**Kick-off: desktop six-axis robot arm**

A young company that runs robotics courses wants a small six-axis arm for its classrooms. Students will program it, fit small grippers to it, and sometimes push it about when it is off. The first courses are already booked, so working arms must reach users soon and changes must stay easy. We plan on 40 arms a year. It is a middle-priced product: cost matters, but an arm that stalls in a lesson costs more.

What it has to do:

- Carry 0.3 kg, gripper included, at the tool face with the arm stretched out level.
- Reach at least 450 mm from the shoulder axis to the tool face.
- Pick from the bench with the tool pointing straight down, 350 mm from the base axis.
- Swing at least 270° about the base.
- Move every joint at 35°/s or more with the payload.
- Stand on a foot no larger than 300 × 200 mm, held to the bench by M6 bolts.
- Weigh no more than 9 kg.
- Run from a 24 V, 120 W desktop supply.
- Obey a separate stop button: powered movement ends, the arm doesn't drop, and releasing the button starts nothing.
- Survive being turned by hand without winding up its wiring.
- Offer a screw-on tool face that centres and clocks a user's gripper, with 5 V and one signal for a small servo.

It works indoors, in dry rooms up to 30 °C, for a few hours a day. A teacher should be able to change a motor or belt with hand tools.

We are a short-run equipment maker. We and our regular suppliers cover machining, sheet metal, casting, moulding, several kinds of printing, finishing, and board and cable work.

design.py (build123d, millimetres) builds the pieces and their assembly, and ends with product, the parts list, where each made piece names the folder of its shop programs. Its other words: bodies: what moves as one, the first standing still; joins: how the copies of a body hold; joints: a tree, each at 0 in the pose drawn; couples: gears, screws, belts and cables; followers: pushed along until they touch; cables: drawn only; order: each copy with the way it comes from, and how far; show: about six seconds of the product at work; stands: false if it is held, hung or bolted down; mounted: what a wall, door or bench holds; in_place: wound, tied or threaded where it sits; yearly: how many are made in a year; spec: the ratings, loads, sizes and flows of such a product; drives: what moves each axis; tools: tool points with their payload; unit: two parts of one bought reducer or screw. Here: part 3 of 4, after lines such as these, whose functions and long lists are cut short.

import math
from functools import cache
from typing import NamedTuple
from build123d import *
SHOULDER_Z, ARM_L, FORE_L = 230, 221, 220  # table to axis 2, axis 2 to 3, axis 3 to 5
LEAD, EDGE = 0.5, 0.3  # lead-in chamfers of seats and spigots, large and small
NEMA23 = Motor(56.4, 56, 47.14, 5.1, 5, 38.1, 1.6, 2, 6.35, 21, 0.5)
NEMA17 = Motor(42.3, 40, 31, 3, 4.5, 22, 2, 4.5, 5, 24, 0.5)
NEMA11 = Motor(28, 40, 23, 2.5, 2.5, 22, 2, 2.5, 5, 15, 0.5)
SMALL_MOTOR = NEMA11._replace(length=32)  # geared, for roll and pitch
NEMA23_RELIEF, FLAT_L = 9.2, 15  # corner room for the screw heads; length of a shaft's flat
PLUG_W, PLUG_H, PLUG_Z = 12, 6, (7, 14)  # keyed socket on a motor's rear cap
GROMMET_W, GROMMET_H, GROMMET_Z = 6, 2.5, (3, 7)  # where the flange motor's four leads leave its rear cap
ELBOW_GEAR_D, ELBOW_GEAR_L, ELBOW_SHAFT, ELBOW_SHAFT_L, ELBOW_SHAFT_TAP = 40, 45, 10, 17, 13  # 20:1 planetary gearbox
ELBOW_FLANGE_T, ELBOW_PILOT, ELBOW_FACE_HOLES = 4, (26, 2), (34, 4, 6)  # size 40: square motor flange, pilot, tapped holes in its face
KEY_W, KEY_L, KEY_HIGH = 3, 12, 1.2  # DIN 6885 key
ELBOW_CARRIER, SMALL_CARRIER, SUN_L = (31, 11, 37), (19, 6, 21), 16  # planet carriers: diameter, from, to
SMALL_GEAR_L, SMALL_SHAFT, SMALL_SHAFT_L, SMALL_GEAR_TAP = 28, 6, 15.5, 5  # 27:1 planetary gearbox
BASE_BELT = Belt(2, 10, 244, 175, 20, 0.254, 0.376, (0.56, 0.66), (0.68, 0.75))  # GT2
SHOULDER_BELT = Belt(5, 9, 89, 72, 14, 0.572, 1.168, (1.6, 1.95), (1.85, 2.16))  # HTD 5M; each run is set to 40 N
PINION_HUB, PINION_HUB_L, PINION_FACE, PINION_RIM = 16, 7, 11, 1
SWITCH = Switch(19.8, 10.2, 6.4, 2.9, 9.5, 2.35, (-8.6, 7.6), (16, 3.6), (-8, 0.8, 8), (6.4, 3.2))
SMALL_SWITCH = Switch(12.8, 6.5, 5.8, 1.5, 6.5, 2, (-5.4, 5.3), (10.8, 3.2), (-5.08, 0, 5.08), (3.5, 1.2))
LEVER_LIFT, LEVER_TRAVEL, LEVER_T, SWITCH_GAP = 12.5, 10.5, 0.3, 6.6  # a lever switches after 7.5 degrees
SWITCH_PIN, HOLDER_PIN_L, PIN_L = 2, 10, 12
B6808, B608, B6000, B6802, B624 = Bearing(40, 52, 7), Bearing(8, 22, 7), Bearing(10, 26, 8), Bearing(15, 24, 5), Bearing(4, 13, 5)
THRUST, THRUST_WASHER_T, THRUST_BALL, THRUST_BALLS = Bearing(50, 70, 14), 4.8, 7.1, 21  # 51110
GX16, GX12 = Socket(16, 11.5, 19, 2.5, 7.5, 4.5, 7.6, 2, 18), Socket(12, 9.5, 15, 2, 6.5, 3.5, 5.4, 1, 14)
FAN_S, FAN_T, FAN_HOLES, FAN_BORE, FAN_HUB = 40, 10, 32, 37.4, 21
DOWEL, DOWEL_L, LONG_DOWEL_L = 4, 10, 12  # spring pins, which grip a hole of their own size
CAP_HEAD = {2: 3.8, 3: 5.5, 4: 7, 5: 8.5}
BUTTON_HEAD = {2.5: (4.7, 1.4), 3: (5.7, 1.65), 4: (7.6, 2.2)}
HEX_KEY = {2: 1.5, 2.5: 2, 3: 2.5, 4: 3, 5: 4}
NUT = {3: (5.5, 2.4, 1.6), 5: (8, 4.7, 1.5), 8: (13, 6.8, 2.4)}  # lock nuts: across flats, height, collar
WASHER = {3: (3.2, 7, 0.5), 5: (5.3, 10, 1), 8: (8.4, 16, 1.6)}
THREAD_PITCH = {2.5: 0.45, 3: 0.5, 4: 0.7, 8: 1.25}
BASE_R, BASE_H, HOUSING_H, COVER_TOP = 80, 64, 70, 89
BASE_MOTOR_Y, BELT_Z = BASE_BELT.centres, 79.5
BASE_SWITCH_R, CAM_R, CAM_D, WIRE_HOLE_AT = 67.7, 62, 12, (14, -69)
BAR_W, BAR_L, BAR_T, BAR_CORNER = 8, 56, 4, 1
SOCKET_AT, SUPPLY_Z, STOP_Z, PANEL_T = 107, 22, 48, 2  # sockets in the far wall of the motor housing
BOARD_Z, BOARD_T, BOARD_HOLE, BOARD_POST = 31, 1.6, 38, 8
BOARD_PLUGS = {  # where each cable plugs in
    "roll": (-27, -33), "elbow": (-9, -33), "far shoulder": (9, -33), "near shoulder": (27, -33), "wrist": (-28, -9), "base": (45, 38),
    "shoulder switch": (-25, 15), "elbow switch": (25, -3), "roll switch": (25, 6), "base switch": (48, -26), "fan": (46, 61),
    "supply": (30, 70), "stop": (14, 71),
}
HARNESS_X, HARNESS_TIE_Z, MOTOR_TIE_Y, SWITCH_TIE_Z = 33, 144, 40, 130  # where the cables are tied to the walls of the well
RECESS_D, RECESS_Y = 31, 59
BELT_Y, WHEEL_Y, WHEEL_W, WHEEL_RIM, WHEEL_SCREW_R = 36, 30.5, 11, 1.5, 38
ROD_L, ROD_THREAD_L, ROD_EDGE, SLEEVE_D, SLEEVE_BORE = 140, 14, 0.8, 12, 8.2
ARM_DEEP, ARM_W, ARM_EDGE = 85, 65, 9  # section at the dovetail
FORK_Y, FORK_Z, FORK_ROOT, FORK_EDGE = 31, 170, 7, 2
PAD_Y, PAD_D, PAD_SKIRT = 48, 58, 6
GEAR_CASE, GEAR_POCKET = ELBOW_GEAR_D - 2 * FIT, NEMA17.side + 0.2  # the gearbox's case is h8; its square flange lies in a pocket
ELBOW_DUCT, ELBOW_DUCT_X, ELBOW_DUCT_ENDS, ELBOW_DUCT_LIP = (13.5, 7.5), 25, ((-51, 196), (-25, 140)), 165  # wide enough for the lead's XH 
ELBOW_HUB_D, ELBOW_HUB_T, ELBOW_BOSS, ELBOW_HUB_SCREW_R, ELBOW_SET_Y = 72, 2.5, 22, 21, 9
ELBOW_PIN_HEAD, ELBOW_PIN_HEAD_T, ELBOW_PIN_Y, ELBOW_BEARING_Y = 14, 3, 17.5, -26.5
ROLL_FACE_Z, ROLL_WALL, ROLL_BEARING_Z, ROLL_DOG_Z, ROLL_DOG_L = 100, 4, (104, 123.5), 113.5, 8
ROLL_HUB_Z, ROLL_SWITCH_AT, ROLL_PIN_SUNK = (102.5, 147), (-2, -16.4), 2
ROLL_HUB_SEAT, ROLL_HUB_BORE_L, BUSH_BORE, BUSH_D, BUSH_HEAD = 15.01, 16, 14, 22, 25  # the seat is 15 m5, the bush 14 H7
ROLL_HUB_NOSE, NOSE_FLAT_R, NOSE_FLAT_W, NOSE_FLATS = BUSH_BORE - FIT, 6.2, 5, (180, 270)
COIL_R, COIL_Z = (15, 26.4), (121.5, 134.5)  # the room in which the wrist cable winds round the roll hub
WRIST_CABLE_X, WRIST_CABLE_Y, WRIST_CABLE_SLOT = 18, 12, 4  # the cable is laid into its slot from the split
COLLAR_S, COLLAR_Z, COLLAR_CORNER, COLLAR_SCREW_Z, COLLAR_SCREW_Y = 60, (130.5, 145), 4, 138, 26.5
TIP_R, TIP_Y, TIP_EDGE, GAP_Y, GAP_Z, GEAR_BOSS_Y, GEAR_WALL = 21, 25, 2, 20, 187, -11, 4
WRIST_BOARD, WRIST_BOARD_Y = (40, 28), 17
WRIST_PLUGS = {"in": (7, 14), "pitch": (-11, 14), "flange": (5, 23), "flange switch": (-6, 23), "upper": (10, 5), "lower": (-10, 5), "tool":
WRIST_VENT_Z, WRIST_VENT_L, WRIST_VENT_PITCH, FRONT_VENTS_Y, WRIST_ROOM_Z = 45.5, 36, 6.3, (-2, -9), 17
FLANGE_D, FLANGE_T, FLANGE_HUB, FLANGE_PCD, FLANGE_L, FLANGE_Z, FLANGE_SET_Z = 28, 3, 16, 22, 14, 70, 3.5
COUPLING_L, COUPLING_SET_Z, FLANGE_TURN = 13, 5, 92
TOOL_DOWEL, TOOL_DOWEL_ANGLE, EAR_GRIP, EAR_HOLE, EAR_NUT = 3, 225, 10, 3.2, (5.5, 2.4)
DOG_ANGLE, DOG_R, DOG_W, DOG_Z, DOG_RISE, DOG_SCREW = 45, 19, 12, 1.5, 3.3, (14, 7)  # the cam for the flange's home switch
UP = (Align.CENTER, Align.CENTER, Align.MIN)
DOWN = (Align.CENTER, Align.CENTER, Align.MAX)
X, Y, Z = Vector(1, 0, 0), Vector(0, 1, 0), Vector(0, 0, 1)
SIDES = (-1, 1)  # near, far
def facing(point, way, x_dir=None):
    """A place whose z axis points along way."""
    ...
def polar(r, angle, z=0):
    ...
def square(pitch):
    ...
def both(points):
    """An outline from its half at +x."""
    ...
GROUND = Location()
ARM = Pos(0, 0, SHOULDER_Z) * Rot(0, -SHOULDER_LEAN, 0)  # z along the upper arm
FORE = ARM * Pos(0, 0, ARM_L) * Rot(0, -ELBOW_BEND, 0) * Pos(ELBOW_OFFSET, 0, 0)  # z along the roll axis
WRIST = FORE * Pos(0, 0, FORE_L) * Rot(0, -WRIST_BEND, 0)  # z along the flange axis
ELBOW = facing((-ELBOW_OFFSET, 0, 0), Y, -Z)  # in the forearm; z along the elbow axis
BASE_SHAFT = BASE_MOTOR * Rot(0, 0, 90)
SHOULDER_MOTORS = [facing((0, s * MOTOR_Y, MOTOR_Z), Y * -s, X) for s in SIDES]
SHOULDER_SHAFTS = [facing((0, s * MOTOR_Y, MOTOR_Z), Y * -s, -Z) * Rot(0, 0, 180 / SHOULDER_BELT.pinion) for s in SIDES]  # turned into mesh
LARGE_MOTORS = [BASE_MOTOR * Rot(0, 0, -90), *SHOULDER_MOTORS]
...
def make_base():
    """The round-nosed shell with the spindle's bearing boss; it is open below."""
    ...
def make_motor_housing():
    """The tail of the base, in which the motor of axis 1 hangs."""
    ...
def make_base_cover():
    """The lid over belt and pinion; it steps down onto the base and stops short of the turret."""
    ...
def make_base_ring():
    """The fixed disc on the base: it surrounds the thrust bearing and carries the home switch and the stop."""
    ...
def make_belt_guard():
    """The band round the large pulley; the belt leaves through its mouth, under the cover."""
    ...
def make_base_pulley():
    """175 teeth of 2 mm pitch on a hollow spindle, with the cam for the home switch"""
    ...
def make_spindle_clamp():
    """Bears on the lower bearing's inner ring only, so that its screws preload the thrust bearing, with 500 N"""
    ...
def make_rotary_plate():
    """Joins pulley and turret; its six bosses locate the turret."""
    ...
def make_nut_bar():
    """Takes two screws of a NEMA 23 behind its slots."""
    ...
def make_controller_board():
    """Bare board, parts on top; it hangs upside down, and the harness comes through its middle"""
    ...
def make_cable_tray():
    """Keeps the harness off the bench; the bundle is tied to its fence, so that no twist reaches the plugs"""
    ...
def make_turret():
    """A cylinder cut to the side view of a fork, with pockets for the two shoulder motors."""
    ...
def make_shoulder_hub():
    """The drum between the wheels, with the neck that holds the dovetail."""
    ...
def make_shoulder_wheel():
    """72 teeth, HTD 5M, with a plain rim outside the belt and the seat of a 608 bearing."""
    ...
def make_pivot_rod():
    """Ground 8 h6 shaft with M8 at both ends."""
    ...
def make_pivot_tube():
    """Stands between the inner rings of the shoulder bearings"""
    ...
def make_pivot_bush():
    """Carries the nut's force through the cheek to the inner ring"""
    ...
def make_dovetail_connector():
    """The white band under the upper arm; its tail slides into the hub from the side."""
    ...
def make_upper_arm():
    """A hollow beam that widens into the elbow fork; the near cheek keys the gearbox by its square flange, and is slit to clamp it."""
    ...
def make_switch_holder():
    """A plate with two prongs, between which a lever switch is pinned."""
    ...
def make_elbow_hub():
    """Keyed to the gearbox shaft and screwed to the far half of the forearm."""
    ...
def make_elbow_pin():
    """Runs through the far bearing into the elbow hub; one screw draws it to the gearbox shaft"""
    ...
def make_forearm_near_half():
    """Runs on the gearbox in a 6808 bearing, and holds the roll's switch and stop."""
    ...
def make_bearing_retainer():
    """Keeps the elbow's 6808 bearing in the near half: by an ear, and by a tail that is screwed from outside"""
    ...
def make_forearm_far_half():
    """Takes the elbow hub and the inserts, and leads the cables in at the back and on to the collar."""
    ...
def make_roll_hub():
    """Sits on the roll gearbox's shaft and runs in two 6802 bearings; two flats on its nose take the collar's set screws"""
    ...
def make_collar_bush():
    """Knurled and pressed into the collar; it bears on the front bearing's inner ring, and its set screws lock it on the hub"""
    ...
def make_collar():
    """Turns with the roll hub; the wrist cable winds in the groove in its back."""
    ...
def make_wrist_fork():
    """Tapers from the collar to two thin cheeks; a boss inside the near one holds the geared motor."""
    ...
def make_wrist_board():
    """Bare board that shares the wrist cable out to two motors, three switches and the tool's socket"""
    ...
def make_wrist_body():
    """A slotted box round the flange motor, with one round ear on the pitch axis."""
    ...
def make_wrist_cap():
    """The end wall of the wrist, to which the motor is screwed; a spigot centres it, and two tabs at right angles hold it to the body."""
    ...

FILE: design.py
def flange_coupling(length, bore, hole, taps, dowel=0):
    with BuildPart() as part:
        Cylinder(FLANGE_HUB / 2, length, align=UP)
        chamfer(part.edges().group_by(Axis.Z)[0], EDGE)
        with Locations((0, 0, length)):
            Cylinder(FLANGE_D / 2, FLANGE_T, align=DOWN)
        sink([Pos(0, 0, length), Rot(180, 0, 0)], bore, length, EDGE)
        sink([Pos(polar(FLANGE_PCD / 2, a, length)) for a in range(0, 360, 90)], hole, FLANGE_T)
        sink([facing(polar(FLANGE_HUB / 2, a, z), polar(1, a)) for a, z in taps], 3, FLANGE_HUB / 2)
        if dowel:
            sink([Pos(polar(FLANGE_PCD / 2, TOOL_DOWEL_ANGLE, length))], dowel, FLANGE_T)
    return part.part


def make_wrist_coupling():
    """Lies open between the fork's boss and the ear, to which four screws and nuts hold its flange."""
    return flange_coupling(COUPLING_L, SMALL_SHAFT, EAR_HOLE, COUPLING_TAPS)


def make_tool_flange():
    """Four M3 holes on a 22 mm circle take the tool; the last 5 mm of the 5 H7 bore centre it, and a 3 H7 hole clocks it."""
    return flange_coupling(FLANGE_L, NEMA11.shaft, 3, FLANGE_TAPS, TOOL_DOWEL)


def make_flange_cam():
    """Sits on the flange's hub; its ramps press the home switch from either side, and its flanks meet the stop on the cap"""
    with BuildPart() as cam:
        with BuildSketch(Plane.YZ):
            Polygon(*both([(DOG_W / 10, DOG_Z), (DOG_W / 2, DOG_Z + DOG_RISE), (DOG_W / 2, FLANGE_L - FLANGE_T)]), align=None)
        extrude(amount=DOG_R)
        Cylinder(FLANGE_HUB / 2, FLANGE_L, align=UP, mode=Mode.SUBTRACT)
        screw_holes(DOG_SCREWS, CAP_HEAD[3] + 0.7)
    return cam.part


# ---------------------------------------------------------------- bought parts
@cache
def make_stepper(motor, plug=True):
    """The face lies on z = 0, the body below it; the socket or the grommet for the leads is at +x."""
    half = motor.side / 2
    with BuildPart() as case:
        with BuildSketch():
            Polygon(*octagon(half, half, motor.corner), align=None)
        extrude(amount=-motor.length)
        if motor is NEMA23:
            with BuildSketch(Plane.XY.offset(-motor.deep)):
                with Locations(*square(motor.side)):
                    RectangleRounded(2 * NEMA23_RELIEF, 2 * NEMA23_RELIEF, 4.5)
            extrude(amount=-motor.length, mode=Mode.SUBTRACT)
            fillet([e for e in case.edges().filter_by(Axis.Z) if e.length > motor.length / 2 and max(abs(e.center().X), abs(e.center().Y)) > half - 0.01], 1.5)
        Cylinder(motor.pilot / 2, motor.pilot_h, align=UP)
        sink(square(motor.holes), motor.hole, motor.deep)
        sink([Pos(0, 0, motor.pilot_h)], motor.shaft + 0.2, motor.pilot_h + 4)
        if plug:
            block((half, half + PLUG_H), around(PLUG_W / 2), [z - motor.length for z in PLUG_Z], Mode.ADD)
        else:
            block((half, half + GROMMET_H), around(GROMMET_W / 2), [z - motor.length for z in GROMMET_Z], Mode.ADD)
    return case.part


@cache
def make_shaft(d, length, flat):
    with BuildPart() as shaft:
        with Locations((0, 0, -4)):
            Cylinder(d / 2, length + 4, align=UP)
        chamfer(shaft.edges().group_by(Axis.Z)[-1], EDGE)
        if flat:
            block((d / 2 - flat, d), around(d), (max(length - FLAT_L, 4), length))
    return shaft.part


def gear_room(motor, carrier, bore, length):
    """Hollows a gearbox that stands on its motor's face: pilot, ring gear, output bore."""
    d, _, end = carrier
    sink([Rot(180, 0, 0)], motor.pilot, motor.pilot_h)
    sink([Pos(0, 0, end + 0.5)], d + 1, end + 0.5 - motor.pilot_h)
    sink([Pos(0, 0, length)], bore + 0.2, length)


def planet_carrier(carrier, face):
    """Both planet stages as one drum round the sun, on a motor whose face lies at z = face"""
    d, start, end = carrier
    with Locations((0, 0, face + start)):
        Cylinder(d / 2, end - start, align=UP)
    sink([facing((0, 0, face), -Z)], NEMA17.shaft + 1, SUN_L + 1)


def make_elbow_gearbox():
    """A round case in front of a square flange of the motor's size."""
    circle, tap, deep = ELBOW_FACE_HOLES
    with BuildPart() as case:
        Cylinder(GEAR_CASE / 2, ELBOW_GEAR_L, align=UP)
        chamfer(case.edges().group_by(Axis.Z)[-1], LEAD)
        Cylinder(ELBOW_PILOT[0] / 2, ELBOW_GEAR_L + ELBOW_PILOT[1], align=UP)
        with BuildSketch():
            Polygon(*octagon(NEMA17.side / 2, NEMA17.side / 2, NEMA17.corner), align=None)
        extrude(amount=ELBOW_FLANGE_T)
        gear_room(NEMA17, ELBOW_CARRIER, ELBOW_SHAFT + 4, ELBOW_GEAR_L + ELBOW_PILOT[1])
        sink([Pos(polar(circle / 2, a, ELBOW_GEAR_L)) for a in range(45, 360, 90)], tap, deep)
    return case.part


def make_elbow_output():
    """Keyed shaft with a shoulder and an M4 centre hole."""
    with BuildPart() as shaft:
        Cylinder(ELBOW_SHAFT / 2, ELBOW_SHAFT_L, align=UP)
        chamfer(shaft.edges().group_by(Axis.Z)[-1], LEAD)
        Cylinder(ELBOW_SHAFT / 2 + 2, PAD_Y - ELBOW_CARRIER[2], align=DOWN)
        planet_carrier(ELBOW_CARRIER, -PAD_Y)
        with BuildSketch(Plane.YZ):
            with Locations((0, ELBOW_SET_Y)):
                SlotOverall(KEY_L, KEY_W - 0.02, rotation=90)
        extrude(amount=ELBOW_SHAFT / 2 + KEY_HIGH)
        sink([Pos(0, 0, ELBOW_SHAFT_L)], PIN_SCREWS.d, ELBOW_SHAFT_TAP)
    return shaft.part


@cache
def make_small_gearbox():
    """Square like its motor, and with the same pilot and screw holes in front."""
    with BuildPart() as case:
        with BuildSketch():
            Polygon(*octagon(NEMA11.side / 2, NEMA11.side / 2, NEMA11.corner), align=None)
        extrude(amount=SMALL_GEAR_L)
        Cylinder(NEMA11.pilot / 2, SMALL_GEAR_L + NEMA11.pilot_h, align=UP)
        gear_room(SMALL_MOTOR, SMALL_CARRIER, SMALL_SHAFT, SMALL_GEAR_L + NEMA11.pilot_h)
        sink([p * Pos(0, 0, SMALL_GEAR_L) for p in square(NEMA11.holes)], NEMA11.hole, SMALL_GEAR_TAP)
    return case.part


@cache
def make_small_output():
    with BuildPart() as shaft:
        add(make_shaft(SMALL_SHAFT, SMALL_SHAFT_L, NEMA11.flat))
        Cylinder(SMALL_SHAFT / 2, SMALL_GEAR_L - SMALL_CARRIER[2], align=DOWN)
        planet_carrier(SMALL_CARRIER, -SMALL_GEAR_L)
    return shaft.part


@cache
def make_pinion(belt):
    flange, teeth_z = belt.radius(belt.pinion) + 2, PINION_HUB_L + PINION_RIM
    with BuildPart() as pinion:
        Cylinder(PINION_HUB / 2, PINION_HUB_L, align=UP)
        with Locations((0, 0, PINION_HUB_L), (0, 0, teeth_z + PINION_FACE)):
            Cylinder(flange, PINION_RIM, align=UP)
        with BuildSketch(Plane.XY.offset(teeth_z)):
            add(pulley_face(belt, belt.pinion))
        extrude(amount=PINION_FACE)
        sink([Rot(180, 0, 0)], NEMA23.shaft, 2 * PINION_MIDDLE)
        sink([facing((PINION_HUB / 2, 0, PINION_HUB_L / 2 + 1.5), X)], PINION_GRUBS.d, PINION_HUB / 2)
    return pinion.part


@cache
def make_belt(belt):
    """Round the wheel at the origin and the pinion on +x."""
    big, small, c = belt.radius(belt.wheel), belt.radius(belt.pinion), belt.centres
    lean, length = math.asin((big - small) / c), belt.teeth * belt.pitch
    wrap, run = big * (math.pi / 2 + lean), c * math.cos(lean)

    def point(s, h):
        s = (s + length / 2) % length - length / 2
        u = abs(s)
        if u < wrap:
            x, y = -(big + h) * math.cos(u / big), (big + h) * math.sin(u / big)
        elif u < wrap + run:
            x, y = (big + h) * math.sin(lean) + (u - wrap) * math.cos(lean), (big + h) * math.cos(lean) - (u - wrap) * math.sin(lean)
        else:
            x, y = c + (small + h) * math.cos((length / 2 - u) / small), (small + h) * math.sin((length / 2 - u) / small)
        return Vector(x, y if s > 0 else -y)

    a, b, d, e = (point(s, belt.back) for s in (wrap, wrap + run, -wrap - run, -wrap))
    with BuildPart() as part:
        with BuildSketch():
            with BuildLine():
                Line(a, b)
                ThreePointArc(b, point(length / 2, belt.back), d)
                Line(d, e)
                ThreePointArc(e, point(0, belt.back), a)
            make_face()
            add(tooth_face(point, belt.teeth, belt, belt.tooth), mode=Mode.SUBTRACT)
        extrude(amount=belt.width / 2, both=True)
    return part.part


@cache
def make_inner_ring(bearing):
    with BuildPart() as ring:
        Cylinder(bearing.inner / 2, bearing.wide, align=UP)
        sink([Pos(0, 0, bearing.wide), Rot(180, 0, 0)], bearing.bore, bearing.wide, 0.2)
    return ring.part


@cache
def make_outer_ring(bearing):
    """With its balls and shields."""
    with BuildPart() as ring:
        Cylinder(bearing.outside / 2, bearing.wide, align=UP)
        sink([Pos(0, 0, bearing.wide)], bearing.inner + 0.1, bearing.wide)
        sink([Pos(0, 0, bearing.wide), Rot(180, 0, 0)], bearing.lip - 0.4, 0.3)
    return ring.part


def make_thrust_housing_washer():
    with BuildPart() as washer:
        Cylinder(THRUST.outside / 2, THRUST_WASHER_T, align=UP)
        Cylinder(THRUST.bore / 2 + 1, THRUST.wide, mode=Mode.SUBTRACT)
        with Locations((0, 0, THRUST.wide / 2 + 0.1)):
            Torus((THRUST.bore + THRUST.outside) / 4, THRUST_BALL / 2 + 0.1, mode=Mode.SUBTRACT)
    return washer.part


def make_thrust_shaft_washer():
    """With the balls and their cage."""
    with BuildPart() as washer:
        with BuildSketch(Plane.XZ):
            with Locations(((THRUST.bore + THRUST.outside) / 4, THRUST.wide / 2)):
                Rectangle(THRUST_BALL + 1.2, 2)
                with Locations((0, (THRUST.wide - THRUST_WASHER_T) / 2)):
                    Rectangle((THRUST.outside - THRUST.bore) / 2, THRUST_WASHER_T)
        revolve(axis=Axis.Z)
        with Locations((0, 0, THRUST.wide / 2)), PolarLocations((THRUST.bore + THRUST.outside) / 4, THRUST_BALLS):
            Sphere(THRUST_BALL / 2)
    return washer.part


@cache
def make_switch_case(switch):
    """The origin lies between the mounting holes; the lever is at +y and hinged at -x."""
    with BuildPart() as case:
        block(around(switch.length / 2), (-switch.below, switch.height - switch.below), around(switch.thick / 2), Mode.ADD)
        chamfer(case.edges().filter_by(Axis.Z), 0.4)
        for x in switch.terminals:
            block((x - 0.25, x + 0.25), (-switch.below - switch.terminal[0], -switch.below), around(switch.terminal[1] / 2), Mode.ADD)
        sink(switch_holes(GROUND, switch, switch.thick / 2), switch.hole, switch.thick)
        with Locations(switch.hinge):
            Cylinder(0.6, switch.lever[1], mode=Mode.SUBTRACT)
    return case.part


@cache
def make_switch_lever(switch):
    with BuildPart() as lever:
        hinge = Pos(*switch.hinge) * Rot(0, 0, LEVER_LIFT)
        with Locations(hinge):
            Cylinder(0.6, switch.lever[1])
        block((0, switch.lever[0]), around(LEVER_T / 2), around(switch.lever[1] / 2), Mode.ADD, [hinge])
    return lever.part


def make_socket(socket):
    """Round panel socket with two pins; the panel's back lies on z = 0."""
    with BuildPart() as shell:
        with Locations((0, 0, -socket.back)):
            Cylinder(socket.thread / 2, socket.back + socket.front, align=UP)
        Cylinder(socket.flange / 2, socket.flange_t, align=DOWN)
        sink([Pos(0, 0, socket.front)], socket.thread - 2.6, socket.front - 1)
        with Locations(*[(s * socket.pins / 2, 0, -socket.back - socket.cups) for s in SIDES]):
            Cylinder(socket.pin / 2, socket.cups + socket.back + socket.front - 2, align=UP)
    return shell.part


def make_fan():
    with BuildPart() as fan:
        with BuildSketch():
            RectangleRounded(FAN_S, FAN_S, 3)
            Circle(FAN_BORE / 2, mode=Mode.SUBTRACT)
            with Locations(*square(FAN_HOLES)):
                Circle(1.75, mode=Mode.SUBTRACT)
        extrude(amount=-FAN_T)
        with Locations((0, 0, -FAN_T)):
            Cylinder(FAN_HUB / 2, FAN_T - 1, align=UP)
        block((0, FAN_S / 2 - 0.5), around(1), (-FAN_T, 1.5 - FAN_T), Mode.ADD, [Rot(0, 0, a) for a in (30, 150, 270)])
        block((0, 17.5), around(3.5), around(0.4), Mode.ADD, [Pos(0, 0, -4.5) * Rot(0, 0, k * 360 / 7) * Rot(40, 0, 0) for k in range(7)])
    return fan.part

@cache
def make_screw(kind, d, length):
    with BuildPart() as screw:
        Cylinder(d / 2, length, align=DOWN)
        chamfer(screw.edges().group_by(Axis.Z)[0], 0.12 * d)
        top, key = 0, {GRUB: d / 2, CAP: HEX_KEY[d]}.get(kind, HEX_KEY[d] - 0.5)
        if kind == CAP:
            top = d
            Cylinder(CAP_HEAD[d] / 2, d, align=UP)
            chamfer(screw.edges().group_by(Axis.Z)[-1], 0.08 * d)
        elif kind == BUTTON:
            head, top = BUTTON_HEAD[d]
            with BuildSketch(Plane.XZ):
                with BuildLine():
                    Polyline((0.38 * d, top), (0, top), (0, 0), (head / 2, 0), (head / 2, 0.15 * top))
                    RadiusArc((head / 2, 0.15 * top), (0.38 * d, top), -head * 0.6)
                make_face()
            revolve(axis=Axis.Z)
        elif kind == SUNK:
            Cone(d / 2, d * 1.12, d * 0.62, align=DOWN)
        with BuildSketch(Plane.XY.offset(top)):
            RegularPolygon(key / 2, 6, major_radius=False)
        extrude(amount=-0.45 * d, mode=Mode.SUBTRACT)
    return screw.part


@cache
def make_ring(bore, outside, high):
    """A washer."""
    with BuildPart() as ring:
        Cylinder(outside / 2, high, align=UP)
        sink([Pos(0, 0, high)], bore, high)
    return ring.part


@cache
def make_insert(d, length):
    with BuildPart() as insert:
        Cylinder((d + 1) / 2, length, align=DOWN)
        sink([GROUND], d, length)
    return insert.part


@cache
def make_nut(d, flats, high, locking=0):
    with BuildPart() as nut:
        with BuildSketch():
            RegularPolygon(flats / 2, 6, major_radius=False)
        extrude(amount=high)
        if locking:
            with Locations((0, 0, high)):
                Cone(0.47 * flats, 0.4 * flats, locking, align=UP)
        sink([Pos(0, 0, high + locking)], d, high + locking)
    return nut.part


@cache
def make_spring_pin(d, length):
    """A rolled, slotted tube, as it sits in its hole."""
    with BuildPart() as pin:
        Cylinder(d / 2, length, align=UP)
        chamfer(pin.edges().filter_by(GeomType.CIRCLE), d / 10)
        sink([Pos(0, 0, length)], 0.6 * d, length)
        block((0, d), around(d / 20), (0, length))
    return pin.part


def screws(s):
    return [s.frame * seat * make_screw(s.kind, s.d, s.length) for seat in s.seats]


def inserts(s):
    return [s.frame * mouth * make_insert(s.d, s.insert) for mouth in s.mouths]


HOLDER_PINS = [p for s in SWITCHES[1:4] for p in switch_holes(s, z=-HOLDER_PIN_L / 2)]
SWITCH_PINS = [*switch_holes(SWITCHES[0], z=-PIN_L / 2), *switch_holes(SMALL_SWITCHES[1], SMALL_SWITCH, COIL_Z[0] - ROLL_DOG_Z - ROLL_PIN_SUNK - PIN_L), *switch_holes(SWITCHES[4], z=-PIN_L / 2)]
HOLDER_WASHERS = [h * s * Pos(0, 0, -WASHER[3][2]) for h in HOLDERS for s in HOLDER_SEATS]
DOWELS = [*PULLEY_DOWELS, *(ARM * p for p in BAND_DOWELS), *(FORE * p for p in FORK_DOWELS + HALF_DOWELS), *(ARM * w * WHEEL_DOWEL for w in WHEELS)]
LARGE_BEARINGS = [*SPINDLE_BEARINGS, FORE * ELBOW * Pos(0, 0, ELBOW_BEARING_Y)]
SHOULDER_BEARINGS = [ARM * w * Pos(0, 0, WHEEL_PILOT) for w in WHEELS]
ELBOW_BEARING = FORE * ELBOW * Pos(0, 0, FORK_Y)
ROLL_BEARINGS = [FORE * Pos(0, 0, z) for z in ROLL_BEARING_Z]

if __name__ == "__main__":
    assembly = Compound(children=[
        GROUND * make_base(),  # Base-1
        GROUND * make_motor_housing(),  # Motor housing-1
        GROUND * make_base_cover(),  # Base cover-1
        GROUND * make_base_ring(),  # Base ring-1
        GROUND * make_belt_guard(),  # Belt guard-1
        GROUND * make_base_pulley(),  # Base pulley-1
        GROUND * make_spindle_clamp(),  # Spindle clamp-1
        GROUND * make_rotary_plate(),  # Rotary plate-1
        BOARD * make_controller_board(),  # Controller board-1
        GROUND * make_cable_tray(),  # Cable tray-1
        *[p * make_nut_bar() for p in NUT_BARS],  # Nut bar
        GROUND * make_turret(),  # Turret-1
        ARM * make_shoulder_hub(),  # Shoulder hub-1
        *[ARM * p * make_shoulder_wheel() for p in WHEELS],  # Shoulder wheel
        PIVOT[1] * make_pivot_rod(),  # Pivot rod-1
        PIVOT[1] * Pos(0, 0, -ARM_W / 2) * make_pivot_tube(),  # Pivot tube-1
        *[p * Pos(0, 0, BUSH_Y) * make_pivot_bush() for p in PIVOT],  # Pivot bush
        ARM * make_dovetail_connector(),  # Dovetail connector-1
        ARM * make_upper_arm(),  # Upper arm-1
        *[p * make_switch_holder() for p in HOLDERS],  # Switch holder
        FORE * ELBOW * make_elbow_hub(),  # Elbow hub-1
        FORE * ELBOW * Pos(0, 0, ELBOW_PIN_Y) * make_elbow_pin(),  # Elbow pin-1
        FORE * make_forearm_near_half(),  # Forearm near half-1
        FORE * RETAINER * make_bearing_retainer(),  # Bearing retainer-1
        FORE * make_forearm_far_half(),  # Forearm far half-1
        FORE * make_roll_hub(),  # Roll hub-1
        FORE * make_collar(),  # Collar-1
        FORE * make_collar_bush(),  # Collar bush-1
        FORE * make_wrist_fork(),  # Wrist fork-1
        FORE * WRIST_BOARD_AT * make_wrist_board(),  # Wrist board-1
        WRIST * COUPLING * make_wrist_coupling(),  # Wrist coupling-1
        WRIST * make_wrist_body(),  # Wrist body-1
        WRIST * make_wrist_cap(),  # Wrist cap-1
        WRIST * FLANGE * make_tool_flange(),  # Tool flange-1
        WRIST * DOG * make_flange_cam(),  # Flange cam-1
        *[p * make_stepper(NEMA23) for p in LARGE_MOTORS],  # Large motor
        *[p * make_shaft(NEMA23.shaft, NEMA23.shaft_l, NEMA23.flat) for p in (BASE_SHAFT, *SHOULDER_SHAFTS)],  # Large motor shaft
        ARM * ELBOW_DRIVE * make_stepper(NEMA17),  # Elbow motor-1
        ARM * ELBOW_DRIVE * make_shaft(NEMA17.shaft, SUN_L, 0),  # Elbow sun-1
        ARM * ELBOW_DRIVE * make_elbow_gearbox(),  # Elbow gearbox-1
        FORE * ELBOW * make_elbow_output(),  # Elbow output-1
        FORE * ROLL_MOTOR * make_stepper(SMALL_MOTOR),  # Roll motor-1
        FORE * ROLL_MOTOR * make_shaft(NEMA11.shaft, SUN_L, 0),  # Roll sun-1
        FORE * ROLL_MOTOR * make_small_gearbox(),  # Roll gearbox-1
        FORE * ROLL_DRIVE * Rot(0, 0, ROLL_DOG_ANGLE) * make_small_output(),  # Roll output-1
        FORE * PITCH_MOTOR_AT * make_stepper(SMALL_MOTOR),  # Pitch motor-1
        FORE * PITCH_MOTOR_AT * make_shaft(NEMA11.shaft, SUN_L, 0),  # Pitch sun-1
        FORE * PITCH_MOTOR_AT * make_small_gearbox(),  # Pitch gearbox-1
        WRIST * facing((0, GEAR_BOSS_Y - GEAR_WALL, 0), Y, Z) * make_small_output(),  # Pitch output-1
        WRIST * FLANGE_MOTOR * make_stepper(NEMA11, False),  # Flange motor-1
        WRIST * FLANGE_MOTOR * Rot(0, 0, FLANGE_TURN + FLANGE_TAPS[0][0] - 180) * make_shaft(NEMA11.shaft, NEMA11.shaft_l, NEMA11.flat),  # Flange motor shaft-1
        BASE_PINION * make_pinion(BASE_BELT),  # Base pinion-1
        *[p * make_pinion(SHOULDER_BELT) for p in SHOULDER_PINIONS],  # Shoulder pinion
        Pos(0, 0, BELT_Z) * Rot(0, 0, 90) * make_belt(BASE_BELT),  # Base belt-1
        *[facing((0, s * BELT_Y, SHOULDER_Z), Y, -Z) * make_belt(SHOULDER_BELT) for s in SIDES],  # Shoulder belt
        Pos(0, 0, BASE_H) * make_thrust_housing_washer(),  # Thrust housing washer-1
        Pos(0, 0, BASE_H) * make_thrust_shaft_washer(),  # Thrust shaft washer-1
        *[p * make_outer_ring(B6808) for p in LARGE_BEARINGS],  # Large bearing outer ring
        *[p * make_inner_ring(B6808) for p in LARGE_BEARINGS],  # Large bearing inner ring
        *[p * make_outer_ring(B608) for p in SHOULDER_BEARINGS],  # Shoulder bearing outer ring
        *[p * make_inner_ring(B608) for p in SHOULDER_BEARINGS],  # Shoulder bearing inner ring
        ELBOW_BEARING * make_outer_ring(B6000),  # Elbow bearing outer ring-1
        ELBOW_BEARING * make_inner_ring(B6000),  # Elbow bearing inner ring-1
        *[p * make_outer_ring(B6802) for p in ROLL_BEARINGS],  # Roll bearing outer ring
        *[p * make_inner_ring(B6802) for p in ROLL_BEARINGS],  # Roll bearing inner ring
        WRIST * PITCH_BEARING * make_outer_ring(B624),  # Pitch bearing outer ring-1
        WRIST * PITCH_BEARING * make_inner_ring(B624),  # Pitch bearing inner ring-1
        *[p * make_switch_case(SWITCH) for p in SWITCHES],  # Limit switch
        *[p * make_switch_lever(SWITCH) for p in SWITCHES],  # Limit switch lever
        *[p * make_switch_case(SMALL_SWITCH) for p in SMALL_SWITCHES],  # Small switch
        *[p * make_switch_lever(SMALL_SWITCH) for p in SMALL_SWITCHES],  # Small switch lever
        FAN * make_fan(),  # Fan-1
        SUPPLY * make_socket(GX16),  # Supply socket-1
        SUPPLY * Pos(0, 0, PANEL_T) * make_nut(GX16.thread, GX16.nut, 2),  # Supply socket nut-1
        STOP * make_socket(GX12),  # Stop socket-1
        STOP * Pos(0, 0, PANEL_T) * make_nut(GX12.thread, GX12.nut, 2),  # Stop socket nut-1
        *[p * Pos(0, 0, RECESS_Y) * make_ring(*WASHER[8]) for p in PIVOT],  # Pivot washer
        *[p * Pos(0, 0, RECESS_Y + WASHER[8][2]) * make_nut(8, *NUT[8]) for p in PIVOT],  # Pivot nut
        ARM * ELBOW_NUT * make_nut(5, *NUT[5]),  # Clamp nut-1
        ARM * CLAMP_WASHER * make_ring(*WASHER[5]),  # Clamp washer-1
        *[p * make_nut(3, *EAR_NUT) for p in EAR_NUTS],  # Ear nut
        *[p * Rot(180, 0, 0) * make_nut(3, *NUT[3]) for p in FAN_SCREWS.mouths],  # Fan nut
        *[p * make_ring(*WASHER[3]) for p in HOLDER_WASHERS],  # Holder washer
        *[p * make_spring_pin(DOWEL, LONG_DOWEL_L) for p in RING_DOWELS],  # Ring dowel
        *[p * make_spring_pin(DOWEL, DOWEL_L) for p in DOWELS],  # Dowel
        *[p * make_spring_pin(SWITCH_PIN, HOLDER_PIN_L) for p in HOLDER_PINS],  # Holder pin
        *[p * make_spring_pin(SWITCH_PIN, PIN_L) for p in SWITCH_PINS],  # Switch pin
        *screws(HOUSING_SCREWS),  # Housing screw
        *inserts(HOUSING_SCREWS),  # Housing insert
        *screws(DECK_SCREWS),  # Deck screw
        *inserts(DECK_SCREWS),  # Deck insert
        *screws(RING_SCREWS),  # Ring screw
        *inserts(RING_SCREWS),  # Ring insert
        *screws(COVER_SCREWS),  # Cover screw
        *inserts(COVER_SCREWS),  # Cover insert
        *screws(BOARD_SCREWS),  # Board screw
        *inserts(BOARD_SCREWS),  # Board insert
        *screws(TRAY_SCREWS),  # Tray screw
        *inserts(TRAY_SCREWS),  # Tray insert
        *screws(FAN_SCREWS),  # Fan screw
        *screws(BASE_MOTOR_SCREWS),  # Base motor screw
        *screws(MOTOR_SCREWS),  # Shoulder motor screw
        *screws(JACK_SCREWS),  # Jack screw
        *inserts(JACK_SCREWS),  # Jack insert
        *screws(SWITCH_SCREWS),  # Switch screw
        *inserts(SWITCH_SCREWS),  # Switch insert
        *screws(PULLEY_SCREWS),  # Pulley screw
        *inserts(PULLEY_SCREWS),  # Pulley insert
        *screws(SPINDLE_SCREWS),  # Spindle screw
        *inserts(SPINDLE_SCREWS),  # Spindle insert
        *screws(TURRET_SCREWS),  # Turret screw
        *inserts(TURRET_SCREWS),  # Turret insert
        *screws(WHEEL_SCREWS),  # Wheel screw
        *inserts(WHEEL_SCREWS),  # Wheel insert
        *screws(LOCK_SCREWS),  # Lock screw
        *inserts(LOCK_SCREWS),  # Lock insert
        *screws(BAND_SCREWS),  # Band screw
        *inserts(BAND_SCREWS),  # Band insert
        *screws(ARM_HOLDER_SCREWS),  # Arm holder screw
        *inserts(ARM_HOLDER_SCREWS),  # Arm holder insert
        *screws(CLAMP_SCREWS),  # Clamp screw
        *screws(PIN_SCREWS),  # Elbow pin screw
        *screws(HUB_SCREWS),  # Elbow hub screw
        *inserts(HUB_SCREWS),  # Elbow hub insert
        *screws(RETAINER_SCREWS),  # Retainer screw
        *inserts(RETAINER_SCREWS),  # Retainer insert
        *screws(TAIL_SCREWS),  # Retainer tail screw
        *inserts(TAIL_SCREWS),  # Retainer tail insert
        *screws(HALF_SCREWS),  # Forearm screw
        *inserts(HALF_SCREWS),  # Forearm insert
        *screws(ROLL_SCREWS),  # Roll motor screw
        *screws(COLLAR_SCREWS),  # Collar screw
        *screws(FORK_SCREWS),  # Fork screw
        *inserts(FORK_SCREWS),  # Fork insert
        *screws(FORK_HOLDER_SCREWS),  # Fork holder screw
        *inserts(FORK_HOLDER_SCREWS),  # Fork holder insert
        *screws(PITCH_SCREWS),  # Pitch motor screw
        *screws(EAR_SCREWS),  # Ear screw
        *screws(PIVOT_SCREWS),  # Wrist pivot screw
        *inserts(PIVOT_SCREWS),  # Wrist pivot insert
        *screws(FLANGE_SCREWS),  # Flange motor screw
        *screws(TAB_SCREWS),  # Cap screw
        *inserts(TAB_SCREWS),  # Cap insert
        *screws(PINION_GRUBS),  # Pinion set screw
        *screws(KEY_GRUB),  # Key set screw
        *screws(ROLL_DOG),  # Roll trip screw
        *screws(COUPLING_GRUB),  # Coupling set screw
        *screws(FLANGE_GRUB),  # Flange set screw
        *screws(DOG_SCREWS),  # Flange cam screw
    ])


# ---------------------------------------------------------------- product
def xyz(v):
    return [round(c, 4) for c in v]


def at(place, x=0, y=0, z=0):
    return xyz((place * Pos(x, y, z)).position)


def way(place, local=Z):
    return xyz((place * Pos(local)).position - place.position)


def copies(name, *numbers):
    return [f"{name}-{n}" for n in numbers or (1,)]


def screws_of(s, *numbers):
    return copies(f"{s.name} screw", *(numbers or range(1, len(s.seats) + 1)))


def inserts_of(s):
    return copies(f"{s.name} insert", *range(1, len(s.seats) + 1)) if s.insert else []


def fasteners(*sets):
    return [c for s in sets for c in screws_of(s) + inserts_of(s)]


def rings(name, n=1):
    return [f"{name} outer ring-{n}", f"{name} inner ring-{n}"]


def switch(name, n):
    return [f"{name}-{n}", f"{name} lever-{n}"]


def thread(d, start, end, male=False, pitch=None):
    return {"male": male, "d": d, "pitch": pitch or THREAD_PITCH[d], "from": xyz(start), "to": xyz(end)}


def tapped_face(motor, deep, z=0):
    return [thread(motor.hole, p.position + Z * z, p.position + Z * (z - deep)) for p in square(motor.holes)]


def radial_threads(outside, bore, taps):
    return [thread(3, polar(outside / 2, a, z), polar(bore / 2, a, z)) for a, z in taps]


def made(name, material, finish, **more):
    return {name: {"folder": name.lower().replace(" ", "_"), "material": material, "finish": finish, **more}}


def unit(name, material, finish, grams, **more):
    return {"bought": name, "material": material, "finish": finish, "grams": grams, **more}


def put(what, way=None, travel=0):
    what = [what] if isinstance(what, str) else what
    return {"put": what, "from": xyz(way), "travel": travel} if travel else {"put": what}


def put_by(what, *moves):
    return {"put": [what], "path": [xyz(m) for m in moves]}


def put_along(names, places, travel):
    """Each copy comes along the z axis of its place; those that come the same way share a step."""
    steps = {}
    for name, place in zip(names, places):
        steps.setdefault(tuple(way(place)), []).append(name)
    return [put(group, direction, travel) for direction, group in steps.items()]


def drive_in(s, *numbers, travel=0):
    seats = [s.frame * s.seats[n - 1] for n in numbers or range(1, len(s.seats) + 1)]
    return put_along(screws_of(s, *numbers), seats, travel or s.length + 2)


def set_in(*sets):
    return [step for s in sets for step in put_along(inserts_of(s), [s.frame * m for m in s.mouths], s.insert + 2)]


def group(name, *steps):
    return {"group": name, "steps": list(steps)}


def motor_group(name, n, pinion):
    return group(name, put([f"Large motor-{n}", f"Large motor shaft-{n}"]), put(pinion, way(PINIONS[n - 1]), 20), *drive_in(PINION_GRUBS, n))


def holder_steps(n, s, *numbers):
    """A switch is pinned in its holder, and the holder screwed to the link."""
    place = HOLDERS[n - 1]
    return [group(f"holder {n}", put(f"Switch holder-{n}"), put(switch("Limit switch", n + 1), way(place), 25), put(copies("Holder pin", 2 * n - 1, 2 * n), way(place, Y), 12)),
            put_by(f"@holder {n}", way(place, Z * 15), way(place, X * 30)), put(copies("Holder washer", 2 * n - 1, 2 * n), way(place, X), 5), *drive_in(s, *numbers)]


def hinge(name, on, moves, place, axis=Z, swing=None, pose=0):
    joint = {"name": name, "type": "hinge", "on": on, "moves": moves, "at": at(place), "axis": way(place, axis)}
    return {**joint, "range": [swing[0] - pose, swing[1] - pose]} if swing else joint


BLUE, LIGHT_BLUE, WHITE, GREY, BLACK = "#003a78 plastic", "#006ba8 plastic", "#d4d4d6 plastic", "#b0b0b4 plastic", "black plastic"
ALUMINIUM, RED = "aluminium 6061-T6", "#c00c0c anodised aluminium"
LARGE_MOTOR = "NEMA 23 x 56 stepper motor with lead socket, 1.2 N m, 2.8 A, D shaft 6.35"
ELBOW_RATIO, SMALL_RATIO = 20, 27
ELBOW_UNIT = f"NEMA 17 x 40 stepper motor, 0.42 N m, 1.7 A, with planetary gearbox size 40, {ELBOW_RATIO}:1, square motor flange, keyed shaft 10"
GEARED_UNIT = f"NEMA 11 x 32 stepper motor, 0.06 N m, 0.67 A, with planetary gearbox {SMALL_RATIO}:1, D shaft 6"
FLANGE_UNIT = "NEMA 11 x 40 stepper motor with four leads, 0.1 N m, 0.67 A, D shaft 5 x 15"
THRUST_UNIT, LARGE_BEARING = "axial ball bearing 51110, 50 x 70 x 14, 27 kN", "thin section bearing 40 x 52 x 7, radial, 3.4 kN"
LIMIT_UNIT = "lever microswitch 20 x 10, 5 A, solder lugs, switching 9.1 and stopping 8.3 above its holes"
SMALL_UNIT = "lever microswitch 13 x 6, 3 A, pins, switching 6.4 and stopping 5.8 above its holes"
SUPPLY_UNIT, STOP_UNIT = "GX16 panel socket with nut, 2 pins, 7 A", "GX12 panel socket with nut, 2 pins, 5 A"
PINION_THREAD = [thread(3, (PINION_HUB / 2, 0, PINION_HUB_L / 2 + 1.5), (NEMA23.shaft / 2, 0, PINION_HUB_L / 2 + 1.5))]
PRINTS = {
    WHITE: ["Base", "Motor housing", "Cable tray", "Dovetail connector", "Switch holder", "Bearing retainer", "Collar"],
    BLUE: ["Belt guard", "Turret", "Shoulder hub", "Upper arm", "Forearm near half", "Forearm far half", "Wrist fork", "Wrist body", "Wrist cap"],
    LIGHT_BLUE: ["Base ring", "Rotary plate"],
    GREY: ["Base pulley", "Shoulder wheel"],
    BLACK: ["Base cover", "Flange cam"],
}
WARM = ["Turret", "Upper arm", "Forearm near half", "Forearm far half", "Wrist fork", "Wrist body", "Wrist cap"]  # they carry motors whose cases reach 75 C
INSERT_HOSTS = [
    (HOUSING_SCREWS, "Motor housing"), (COVER_SCREWS, "Motor housing"), (DECK_SCREWS, "Base"), (RING_SCREWS, "Base"), (BOARD_SCREWS, "Base"), (SWITCH_SCREWS, "Base ring"),
    (PULLEY_SCREWS, "Base pulley"), (SPINDLE_SCREWS, "Base pulley"), (TURRET_SCREWS, "Rotary plate"), (WHEEL_SCREWS, "Shoulder hub"), (LOCK_SCREWS, "Dovetail connector"),
    (BAND_SCREWS, "Upper arm"), (ARM_HOLDER_SCREWS, "Upper arm"), (HUB_SCREWS, "Forearm far half"), (HALF_SCREWS, "Forearm far half"), (FORK_SCREWS, "Wrist fork"),
    (RETAINER_SCREWS, "Forearm near half"), (FORK_HOLDER_SCREWS, "Wrist fork"), (PIVOT_SCREWS, "Wrist body"), (TAB_SCREWS, "Wrist body"),
    (TRAY_SCREWS, "Base"), (JACK_SCREWS, "Turret"), (TAIL_SCREWS, "Bearing retainer"),
]
PLAIN_SCREWS = [FAN_SCREWS, BASE_MOTOR_SCREWS, MOTOR_SCREWS, CLAMP_SCREWS, PIN_SCREWS, ROLL_SCREWS, COLLAR_SCREWS, PITCH_SCREWS, EAR_SCREWS, FLANGE_SCREWS,
                PINION_GRUBS, KEY_GRUB, ROLL_DOG, COUPLING_GRUB, FLANGE_GRUB, DOG_SCREWS]
PRESSED = {
    "Base-1": [*copies("Large bearing outer ring", 1, 2), *copies("Ring dowel", 1, 2)],
    "Base pulley-1": ["Thrust shaft washer-1", *copies("Large bearing inner ring", 1, 2), *copies("Dowel", 1, 2)],
    "Turret-1": copies("Switch pin", 1, 2),
    "Shoulder wheel-1": ["Shoulder bearing outer ring-1", "Dowel-9"], "Shoulder wheel-2": ["Shoulder bearing outer ring-2", "Dowel-10"],
    "Upper arm-1": ["Elbow bearing outer ring-1", *copies("Dowel", 3, 4)],
    "Shoulder hub-1": copies("Dowel", 9, 10),
    "Forearm far half-1": copies("Dowel", 7, 8),
    "Collar-1": ["Collar bush-1"],
    "Forearm near half-1": ["Large bearing outer ring-3", *copies("Dowel", 7, 8), *copies("Switch pin", 3, 4)],
    "Roll hub-1": copies("Roll bearing inner ring", 1, 2),
    "Wrist fork-1": ["Pitch bearing outer ring-1", *copies("Dowel", 5, 6)],
    "Wrist body-1": copies("Switch pin", 5, 6),
    **{f"Switch holder-{n}": copies("Holder pin", 2 * n - 1, 2 * n) for n in (1, 2, 3)},
}
LEVERS = [  # name, the link that carries it, its place and size, the lever, what trips it
    ("base switch", "base", SMALL_SWITCHES[0], SMALL_SWITCH, "Small switch lever-1", "Base pulley-1"),
    ("shoulder switch", "turret", SWITCHES[0], SWITCH, "Limit switch lever-1", "Shoulder hub-1"),
    ("elbow switch", "upper arm", SWITCHES[1], SWITCH, "Limit switch lever-2", "Forearm near half-1"),
    ("roll switch", "forearm", SMALL_SWITCHES[1], SMALL_SWITCH, "Small switch lever-2", "Roll trip screw-1"),
    ("upper pitch switch", "fork", SWITCHES[2], SWITCH, "Limit switch lever-3", "Wrist body-1"),
    ("lower pitch switch", "fork", SWITCHES[3], SWITCH, "Limit switch lever-4", "Wrist body-1"),
    ("flange switch", "wrist", SWITCHES[4], SWITCH, "Limit switch lever-5", "Flange cam-1"),
]

# ---------------------------------------------------------------- cables, each with a keyed plug at its board
BEND = 3.6  # bend radius in diameters
HEAVY, MEDIUM, LIGHT, PAIR, TWIST, LEAD_WIRE = 4.5, 3.5, 3, 2, 1.6, 1.2  # 4 x 0.34 mm2; 4 x 0.25 or 2 x 0.34; 4 x 0.14 or, in FEP, 14 x 0.05; 2 x 0.14; 2 x 0.08; 0.14
COIL_MEAN, COIL_CORNERS, PITCH_LOOP, UNDER_MOTOR = 20.3, 30, 10.5, WRIST_ROOM_Z + 1.5


def on(body, frame, *points):
    return [(body, Vector(at(frame, *p))) for p in points]


def cable(d, *runs):
    """Straight runs between corners, each corner rounded and fast to its body."""
    corners = [c for run in runs for c in run]
    through = [(*corners[0], corners[1][1] - corners[0][1])]
    for (_, a), (body, b), (_, c) in zip(corners, corners[1:], corners[2:]):
        u, v = (b - a).normalized(), (c - b).normalized()
        half = math.radians(u.get_angle(v)) / 2
        lead = max(BEND * d * math.tan(half), 0.5)
        through.append((body, b - u * lead, u))
        if half > 0.4:
            through.append((body, b + (v - u).normalized() * BEND * d * (1 / math.cos(half) - 1), u + v))
        through.append((body, b + v * lead, v))
    through.append((*corners[-1], corners[-1][1] - corners[-2][1]))
    return {"d": d, "finish": "black rubber", "through": [[body, xyz(p), xyz(u.normalized())] for body, p, u in through]}

def plug(name, low, aside=0):
    x, y = BOARD_PLUGS[name]
    return on("base", GROUND, (x + aside, y, BOARD_Z - BOARD_T), (x + aside, y, low))


def wrist_plug(name, lead, aside=0):
    x, y = WRIST_PLUGS[name]
    return on("fork", FORE * WRIST_BOARD_AT, (x + aside, y, BOARD_T), (x + aside, y, BOARD_T + lead))


def motor_socket(body, place, motor, *lead):
    """The last run, along the motor's side to its socket."""
    x = motor.side / 2 + 3.5
    return on(body, place, *[(x, 0, z) for z in lead], (x, 0, PLUG_Z[1] - motor.length))


def terminal(body, place, size, n, lead):
    x, y = size.terminals[n], -size.below - size.terminal[0]
    return on(body, place, (x, y - lead, 0), (x, y, 0))


def up_the_spindle(name, low, x, y):
    return plug(name, low) + on("base", GROUND, (x, y, low))


def to_the_arm(name, low, y):
    """Up the spindle, in a loop behind the shoulder hub, and through hub and dovetail."""
    return (up_the_spindle(name, low, 0, y) + on("turret", GROUND, (0, y, 102), (HARNESS_X, y, 136), (HARNESS_X, y, 163), (66, y, 196))
            + on("upper arm", ARM, (52, y, -20), (9, y, -4), (0, y, 60), (0, y, 100)))


def bow(y):
    """Slack in the upper arm: the elbow draws 23 mm of it as it folds forward."""
    return on("upper arm", ARM, (-25, y + 1.5, 121), (-21, y + 1.5, 137), (26, y, 146))


def coil():
    """The wrist cable winds 2.8 times round the roll hub; its turns open and close by half a turn each way as the fork rolls."""
    r, rise = COIL_MEAN / math.cos(math.radians(15)), (COIL_Z[1] - COIL_Z[0] - LIGHT - 1) / COIL_CORNERS
    return [on("forearm" if k < COIL_CORNERS / 2 else "fork", FORE, polar(r, 85 + 30 * k, COIL_Z[0] + (LIGHT + 1) / 2 + rise * k))[0] for k in range(COIL_CORNERS + 1)]


def round_the_pitch(x, y):
    """The long way round the coupling's hub, so that the wrist only gathers slack as it rises."""
    return on("fork", FORE, (x, y, GAP_Z + 6), (PITCH_LOOP, y, FORE_L - 10), (PITCH_LOOP, y, FORE_L + PITCH_LOOP))


CABLES = [
    cable(4, plug("supply", 8), on("base", SUPPLY, (0, 0, -28), (0, 0, -GX16.back - GX16.cups))),
    cable(MEDIUM, plug("stop", 12), on("base", GROUND, (20, 98, 12), (24, 99, STOP_Z)), on("base", STOP, (0, 0, -22), (0, 0, -GX12.back - GX12.cups))),
    *[cable(LEAD_WIRE, plug("fan", 10.5 + s, s), on("base", FAN, (FAN_S / 2 + 10, s - 14, -6), (FAN_S / 2, s - 14, -6))) for s in SIDES],
    cable(HEAVY, plug("base", 8), on("base", GROUND, (0, 62, 8), (0, 92, 18.5)), on("base", LARGE_MOTORS[0], (NEMA23.side / 2 + PLUG_H, 0, 10.5 - NEMA23.length))),
    cable(PAIR, plug("base switch", 6), on("base", GROUND, (54, -42, 6), (32, -61, 6), (*WIRE_HOLE_AT, 40), (*WIRE_HOLE_AT, 72)), on("base", BASE_SWITCH, (SMALL_SWITCH.terminals[2], -4, 0))),
    cable(HEAVY, up_the_spindle("near shoulder", 12, 6.5, -3.5), on("turret", GROUND, (6.5, -3.5, 100), (18, -20, 112)), motor_socket("turret", SHOULDER_MOTORS[0], NEMA23, 22)),
    cable(HEAVY, up_the_spindle("far shoulder", 7.5, 6.5, 3.5), on("turret", GROUND, (6.5, 3.5, 100), (18, 20, 112)), motor_socket("turret", SHOULDER_MOTORS[1], NEMA23, 22)),
    cable(PAIR, up_the_spindle("shoulder switch", 6, -6, 0), on("turret", GROUND, (-6, 0, 102), (-HARNESS_X, 0, 116), (-HARNESS_X, 0, 141)), terminal("turret", SWITCHES[0], SWITCH, 2, 4.5)),
    cable(MEDIUM, to_the_arm("elbow", 7, -8), on("upper arm", ARM, *[(ELBOW_DUCT_X, *p) for p in ELBOW_DUCT_ENDS[::-1]], (ELBOW_DUCT_X, ELBOW_DUCT_ENDS[0][0], ARM_L)),
          motor_socket("upper arm", ARM * ELBOW_DRIVE, NEMA17)),
    cable(PAIR, to_the_arm("elbow switch", 6, -4.5), terminal("upper arm", SWITCHES[1], SWITCH, 1, 18)),
    cable(PAIR, to_the_arm("roll switch", 12, -1.5), bow(1.5), on("forearm", FORE, (17, 1.5, -4), (17, -2, 22), (13, -22.3, 44), (3, -22.3, 92), (3, -22.3, ROLL_DOG_Z))),
    cable(LIGHT, to_the_arm("roll", 11, 2.5), bow(5), on("forearm", FORE, (19.4, 5, 0), (17.5, 3, 26)), on("forearm", FORE * ROLL_MOTOR, (17.5, 3, PLUG_Z[0] - SMALL_MOTOR.length))),
    cable(LIGHT, to_the_arm("wrist", 7, 8), bow(10), on("forearm", FORE, (19.4, 12, 0), *[(WRIST_CABLE_X, WRIST_CABLE_Y, z) for z in (28, 123.4)]), coil(),
          on("fork", FORE, (19.5, -11.5, 132.6), (14, 0, 159)), wrist_plug("in", 0)[:1]),
    cable(LIGHT, wrist_plug("pitch", 22), on("fork", FORE, (0, -15, 169)), motor_socket("fork", FORE * PITCH_MOTOR_AT, SMALL_MOTOR, 11.2)),
    cable(PAIR, wrist_plug("upper", 16), terminal("fork", SWITCHES[2], SWITCH, 0, 0)[1:]),
    cable(PAIR, wrist_plug("lower", 16), terminal("fork", SWITCHES[3], SWITCH, 1, 0)[1:]),
    *[cable(TWIST, wrist_plug("flange", WRIST_BOARD_Y - y, -s), round_the_pitch(3, y), on("wrist", WRIST, (PITCH_LOOP, y, UNDER_MOTOR)),
            on("wrist", WRIST, *[(-15.5, -s, z) for z in (UNDER_MOTOR, FLANGE_MOTOR.position.Z - NEMA11.length + GROMMET_Z[0])])) for s, y in zip(SIDES, (-7.3, -8.8))],  # a twisted pair for each winding
    cable(TWIST, wrist_plug("flange switch", 22.7), round_the_pitch(0, -5.7), on("wrist", WRIST, (PITCH_LOOP, -5.7, UNDER_MOTOR), (0, 15.5, UNDER_MOTOR), (0, 15.5, 53.7))),
]

product = {
    "name": "Desktop six-axis robot arm",
    "yearly": 40,
    "pieces": {
        **{name: entry for colour, names in PRINTS.items() for n in names for name, entry in made(n, "ASA" if n in WARM else "PETG", colour).items()},
        **made("Nut bar", "mild steel S235", "#6fae14 paint", threads=[thread(4, (0, s * NEMA23.holes / 2, 0), (0, s * NEMA23.holes / 2, BAR_T)) for s in SIDES]),
        **made("Spindle clamp", "mild steel S235", "zinc steel"),
        **made("Pivot rod", "hardened shaft steel", "ground steel", threads=[thread(8, Z * s * ROD_L / 2, Z * s * (ROD_L / 2 - ROD_THREAD_L), True) for s in SIDES]),
        **made("Pivot tube", ALUMINIUM, "aluminium"),
        **made("Pivot bush", ALUMINIUM, "aluminium"),
        **made("Elbow hub", ALUMINIUM, RED, threads=[thread(KEY_GRUB.d, (ELBOW_BOSS / 2, 0, ELBOW_SET_Y), (ELBOW_SHAFT / 2 + KEY_HIGH, 0, ELBOW_SET_Y))]),
        **made("Elbow pin", "stainless steel 303", "stainless steel"),
        **made("Roll hub", ALUMINIUM, "aluminium", threads=radial_threads(B6802.bore, SMALL_SHAFT, [(ROLL_DOG_ANGLE, ROLL_DOG_Z)])),
        **made("Collar bush", ALUMINIUM, "aluminium", threads=radial_threads(BUSH_D, BUSH_BORE, [(a, COLLAR_SCREW_Z) for a in NOSE_FLATS])),
        **made("Wrist coupling", ALUMINIUM, RED, threads=radial_threads(FLANGE_HUB, SMALL_SHAFT, COUPLING_TAPS)),
        **made("Tool flange", ALUMINIUM, RED, threads=radial_threads(FLANGE_HUB, NEMA11.shaft, FLANGE_TAPS)
               + [thread(3, polar(FLANGE_PCD / 2, a, FLANGE_L), polar(FLANGE_PCD / 2, a, FLANGE_L - FLANGE_T)) for a in range(0, 360, 90)]),
        **made("Controller board", "FR4", "green"),
        **made("Wrist board", "FR4", "green"),
        "Large motor": unit(LARGE_MOTOR, "laminated steel", "black paint", 694),
        "Large motor shaft": unit(LARGE_MOTOR, "stainless steel 303", "ground steel", 6),
        "Elbow motor": unit(ELBOW_UNIT, "laminated steel", "black paint", 276),
        "Elbow sun": unit(ELBOW_UNIT, "steel", "ground steel", 4),
        "Elbow gearbox": unit(ELBOW_UNIT, "steel", "blackened steel", 160),
        "Elbow output": unit(ELBOW_UNIT, "steel", "ground steel", 120, threads=[thread(PIN_SCREWS.d, Z * ELBOW_SHAFT_L, Z * (ELBOW_SHAFT_L - ELBOW_SHAFT_TAP))]),
        "Roll motor": unit(GEARED_UNIT, "laminated steel", "black paint", 107),
        "Roll sun": unit(GEARED_UNIT, "steel", "ground steel", 3),
        "Roll gearbox": unit(GEARED_UNIT, "steel", "black paint", 72, threads=tapped_face(NEMA11, SMALL_GEAR_TAP, SMALL_GEAR_L)),
        "Roll output": unit(GEARED_UNIT, "steel", "ground steel", 28),
        "Pitch motor": unit(GEARED_UNIT, "laminated steel", "black paint", 107),
        "Pitch sun": unit(GEARED_UNIT, "steel", "ground steel", 3),
        "Pitch gearbox": unit(GEARED_UNIT, "steel", "black paint", 72, threads=tapped_face(NEMA11, SMALL_GEAR_TAP, SMALL_GEAR_L)),
        "Pitch output": unit(GEARED_UNIT, "steel", "ground steel", 28),
        "Flange motor": unit(FLANGE_UNIT, "laminated steel", "black paint", 137, threads=tapped_face(NEMA11, NEMA11.deep)),
        "Flange motor shaft": unit(FLANGE_UNIT, "stainless steel 303", "ground steel", 3),
        "Base pinion": unit("timing pulley GT2, 20 teeth, 10 mm belt, bore 6.35", "aluminium 6061", "aluminium", 6, threads=PINION_THREAD),
        "Shoulder pinion": unit("timing pulley HTD 5M, 14 teeth, 9 mm belt, bore 6.35", "aluminium 6061", "aluminium", 14, threads=PINION_THREAD),
        "Base belt": unit("timing belt round-tooth 2 mm, 10 wide, endless, 488 long, 244 teeth", "rubber", "black rubber", 6.5, flexible=True),
        "Shoulder belt": unit("timing belt round-tooth 5 mm, 9 wide, endless, 445 long, 89 teeth", "rubber", "black rubber", 13.5, flexible=True),
        "Thrust housing washer": unit(THRUST_UNIT, "bearing steel 100Cr6", "ground steel", 59),
        "Thrust shaft washer": unit(THRUST_UNIT, "bearing steel 100Cr6", "ground steel", 101),
        "Large bearing outer ring": unit(LARGE_BEARING, "bearing steel", "ground steel", 18.6),
        "Large bearing inner ring": unit(LARGE_BEARING, "bearing steel", "ground steel", 13.3),
        **{f"{name} bearing {ring} ring": {"bought": f"BEARING {size}"} for name, size in (("Shoulder", 608), ("Elbow", 6000), ("Roll", 6802), ("Pitch", 624)) for ring in ("outer", "inner")},
        "Limit switch": unit(LIMIT_UNIT, "pbt", "black plastic", 1.6),
        "Limit switch lever": unit(LIMIT_UNIT, "stainless steel 301", "stainless steel", 0.15),
        "Small switch": unit(SMALL_UNIT, "pbt", "black plastic", 0.6),
        "Small switch lever": unit(SMALL_UNIT, "stainless steel 301", "stainless steel", 0.1),
        "Fan": unit("fan 4010, 24 V 1.2 W, 11 m3/h", "pbt, glass-filled", "black plastic", 17),
        "Supply socket": unit(SUPPLY_UNIT, "zinc alloy", "nickel", 11.7, threads=[thread(GX16.thread, (0, 0, 0), Z * GX16.front, True, 1)]),
        "Supply socket nut": unit(SUPPLY_UNIT, "brass", "nickel", 1.4, threads=[thread(GX16.thread, (0, 0, 0), Z * 2, False, 1)]),
        "Stop socket": unit(STOP_UNIT, "zinc alloy", "nickel", 5.5, threads=[thread(GX12.thread, (0, 0, 0), Z * GX12.front, True, 1)]),
        "Stop socket nut": unit(STOP_UNIT, "brass", "nickel", 1, threads=[thread(GX12.thread, (0, 0, 0), Z * 2, False, 1)]),
        "Pivot washer": {"bought": "ISO7089 M8"}, "Pivot nut": {"bought": "ISO7040 M8"},
        "Clamp nut": {"bought": "ISO7040 M5"}, "Clamp washer": {"bought": "ISO7089 M5"}, "Ear nut": {"bought": "ISO4032 M3"},
        "Fan nut": {"bought": "ISO10511 M3"}, "Holder washer": {"bought": "ISO7089 M3"},
        "Ring dowel": unit(f"spring pin ISO 8752 {DOWEL} x {LONG_DOWEL_L}", "spring steel", "blackened steel", 0.72),
        "Dowel": unit(f"spring pin ISO 8752 {DOWEL} x {DOWEL_L}", "spring steel", "blackened steel", 0.6),
        "Holder pin": unit(f"spring pin ISO 8752 {SWITCH_PIN} x {HOLDER_PIN_L}", "spring steel", "blackened steel", 0.15),
        "Switch pin": unit(f"spring pin ISO 8752 {SWITCH_PIN} x {PIN_L}", "spring steel", "blackened steel", 0.2),
        # Set screws, motor screws, jack screws and the screws of the spindle, the ear and the two pivots have a locking patch, DIN 267-28
        **{f"{s.name} screw": {"bought": f"{s.kind} M{s.d}x{s.length}", "finish": "zinc steel"} for s in PLAIN_SCREWS + [s for s, _ in INSERT_HOSTS]},
        **{f"{s.name} insert": {"bought": f"INSERT M{s.d}x{s.insert}"} for s, _ in INSERT_HOSTS},
    },
    "bodies": {
        "base": ["Base-1"],
        "base motor": ["Large motor shaft-1", "Base pinion-1", "Pinion set screw-1"],
        "turret": ["Turret-1", "Base pulley-1", "Spindle clamp-1", "Rotary plate-1", "Thrust shaft washer-1", *copies("Large bearing inner ring", 1, 2), *copies("Dowel", 1, 2),
                   *copies("Large motor", 2, 3), *copies("Nut bar", 3, 4, 5, 6), *screws_of(MOTOR_SCREWS), "Pivot rod-1", "Pivot tube-1",
                   *[c for name in ("Pivot bush", "Pivot washer", "Pivot nut", "Shoulder bearing inner ring", "Shoulder belt", "Switch pin") for c in copies(name, 1, 2)],
                   "Limit switch-1", *fasteners(PULLEY_SCREWS, SPINDLE_SCREWS, TURRET_SCREWS, JACK_SCREWS)],
        "near shoulder motor": ["Large motor shaft-2", "Shoulder pinion-1", "Pinion set screw-2"],
        "far shoulder motor": ["Large motor shaft-3", "Shoulder pinion-2", "Pinion set screw-3"],
        "upper arm": ["Upper arm-1", "Shoulder hub-1", "Dovetail connector-1", *[c for name in ("Shoulder wheel", "Shoulder bearing outer ring", "Holder pin", "Holder washer") for c in copies(name, 1, 2)],
                      "Elbow motor-1", "Elbow gearbox-1", "Large bearing inner ring-3", "Elbow bearing outer ring-1", "Clamp nut-1", "Clamp washer-1", "Switch holder-1", "Limit switch-2", *copies("Dowel", 3, 4, 9, 10),
                      *fasteners(WHEEL_SCREWS, LOCK_SCREWS, BAND_SCREWS, ARM_HOLDER_SCREWS, CLAMP_SCREWS)],
        "forearm": ["Forearm far half-1", "Forearm near half-1", "Bearing retainer-1", "Elbow hub-1", "Elbow pin-1", "Elbow output-1", "Large bearing outer ring-3", "Elbow bearing inner ring-1",
                    "Roll motor-1", "Roll gearbox-1", *copies("Roll bearing outer ring", 1, 2), "Small switch-2", *copies("Switch pin", 3, 4), *copies("Dowel", 7, 8),
                    *fasteners(PIN_SCREWS, RETAINER_SCREWS, TAIL_SCREWS, HUB_SCREWS, HALF_SCREWS, ROLL_SCREWS, KEY_GRUB)],
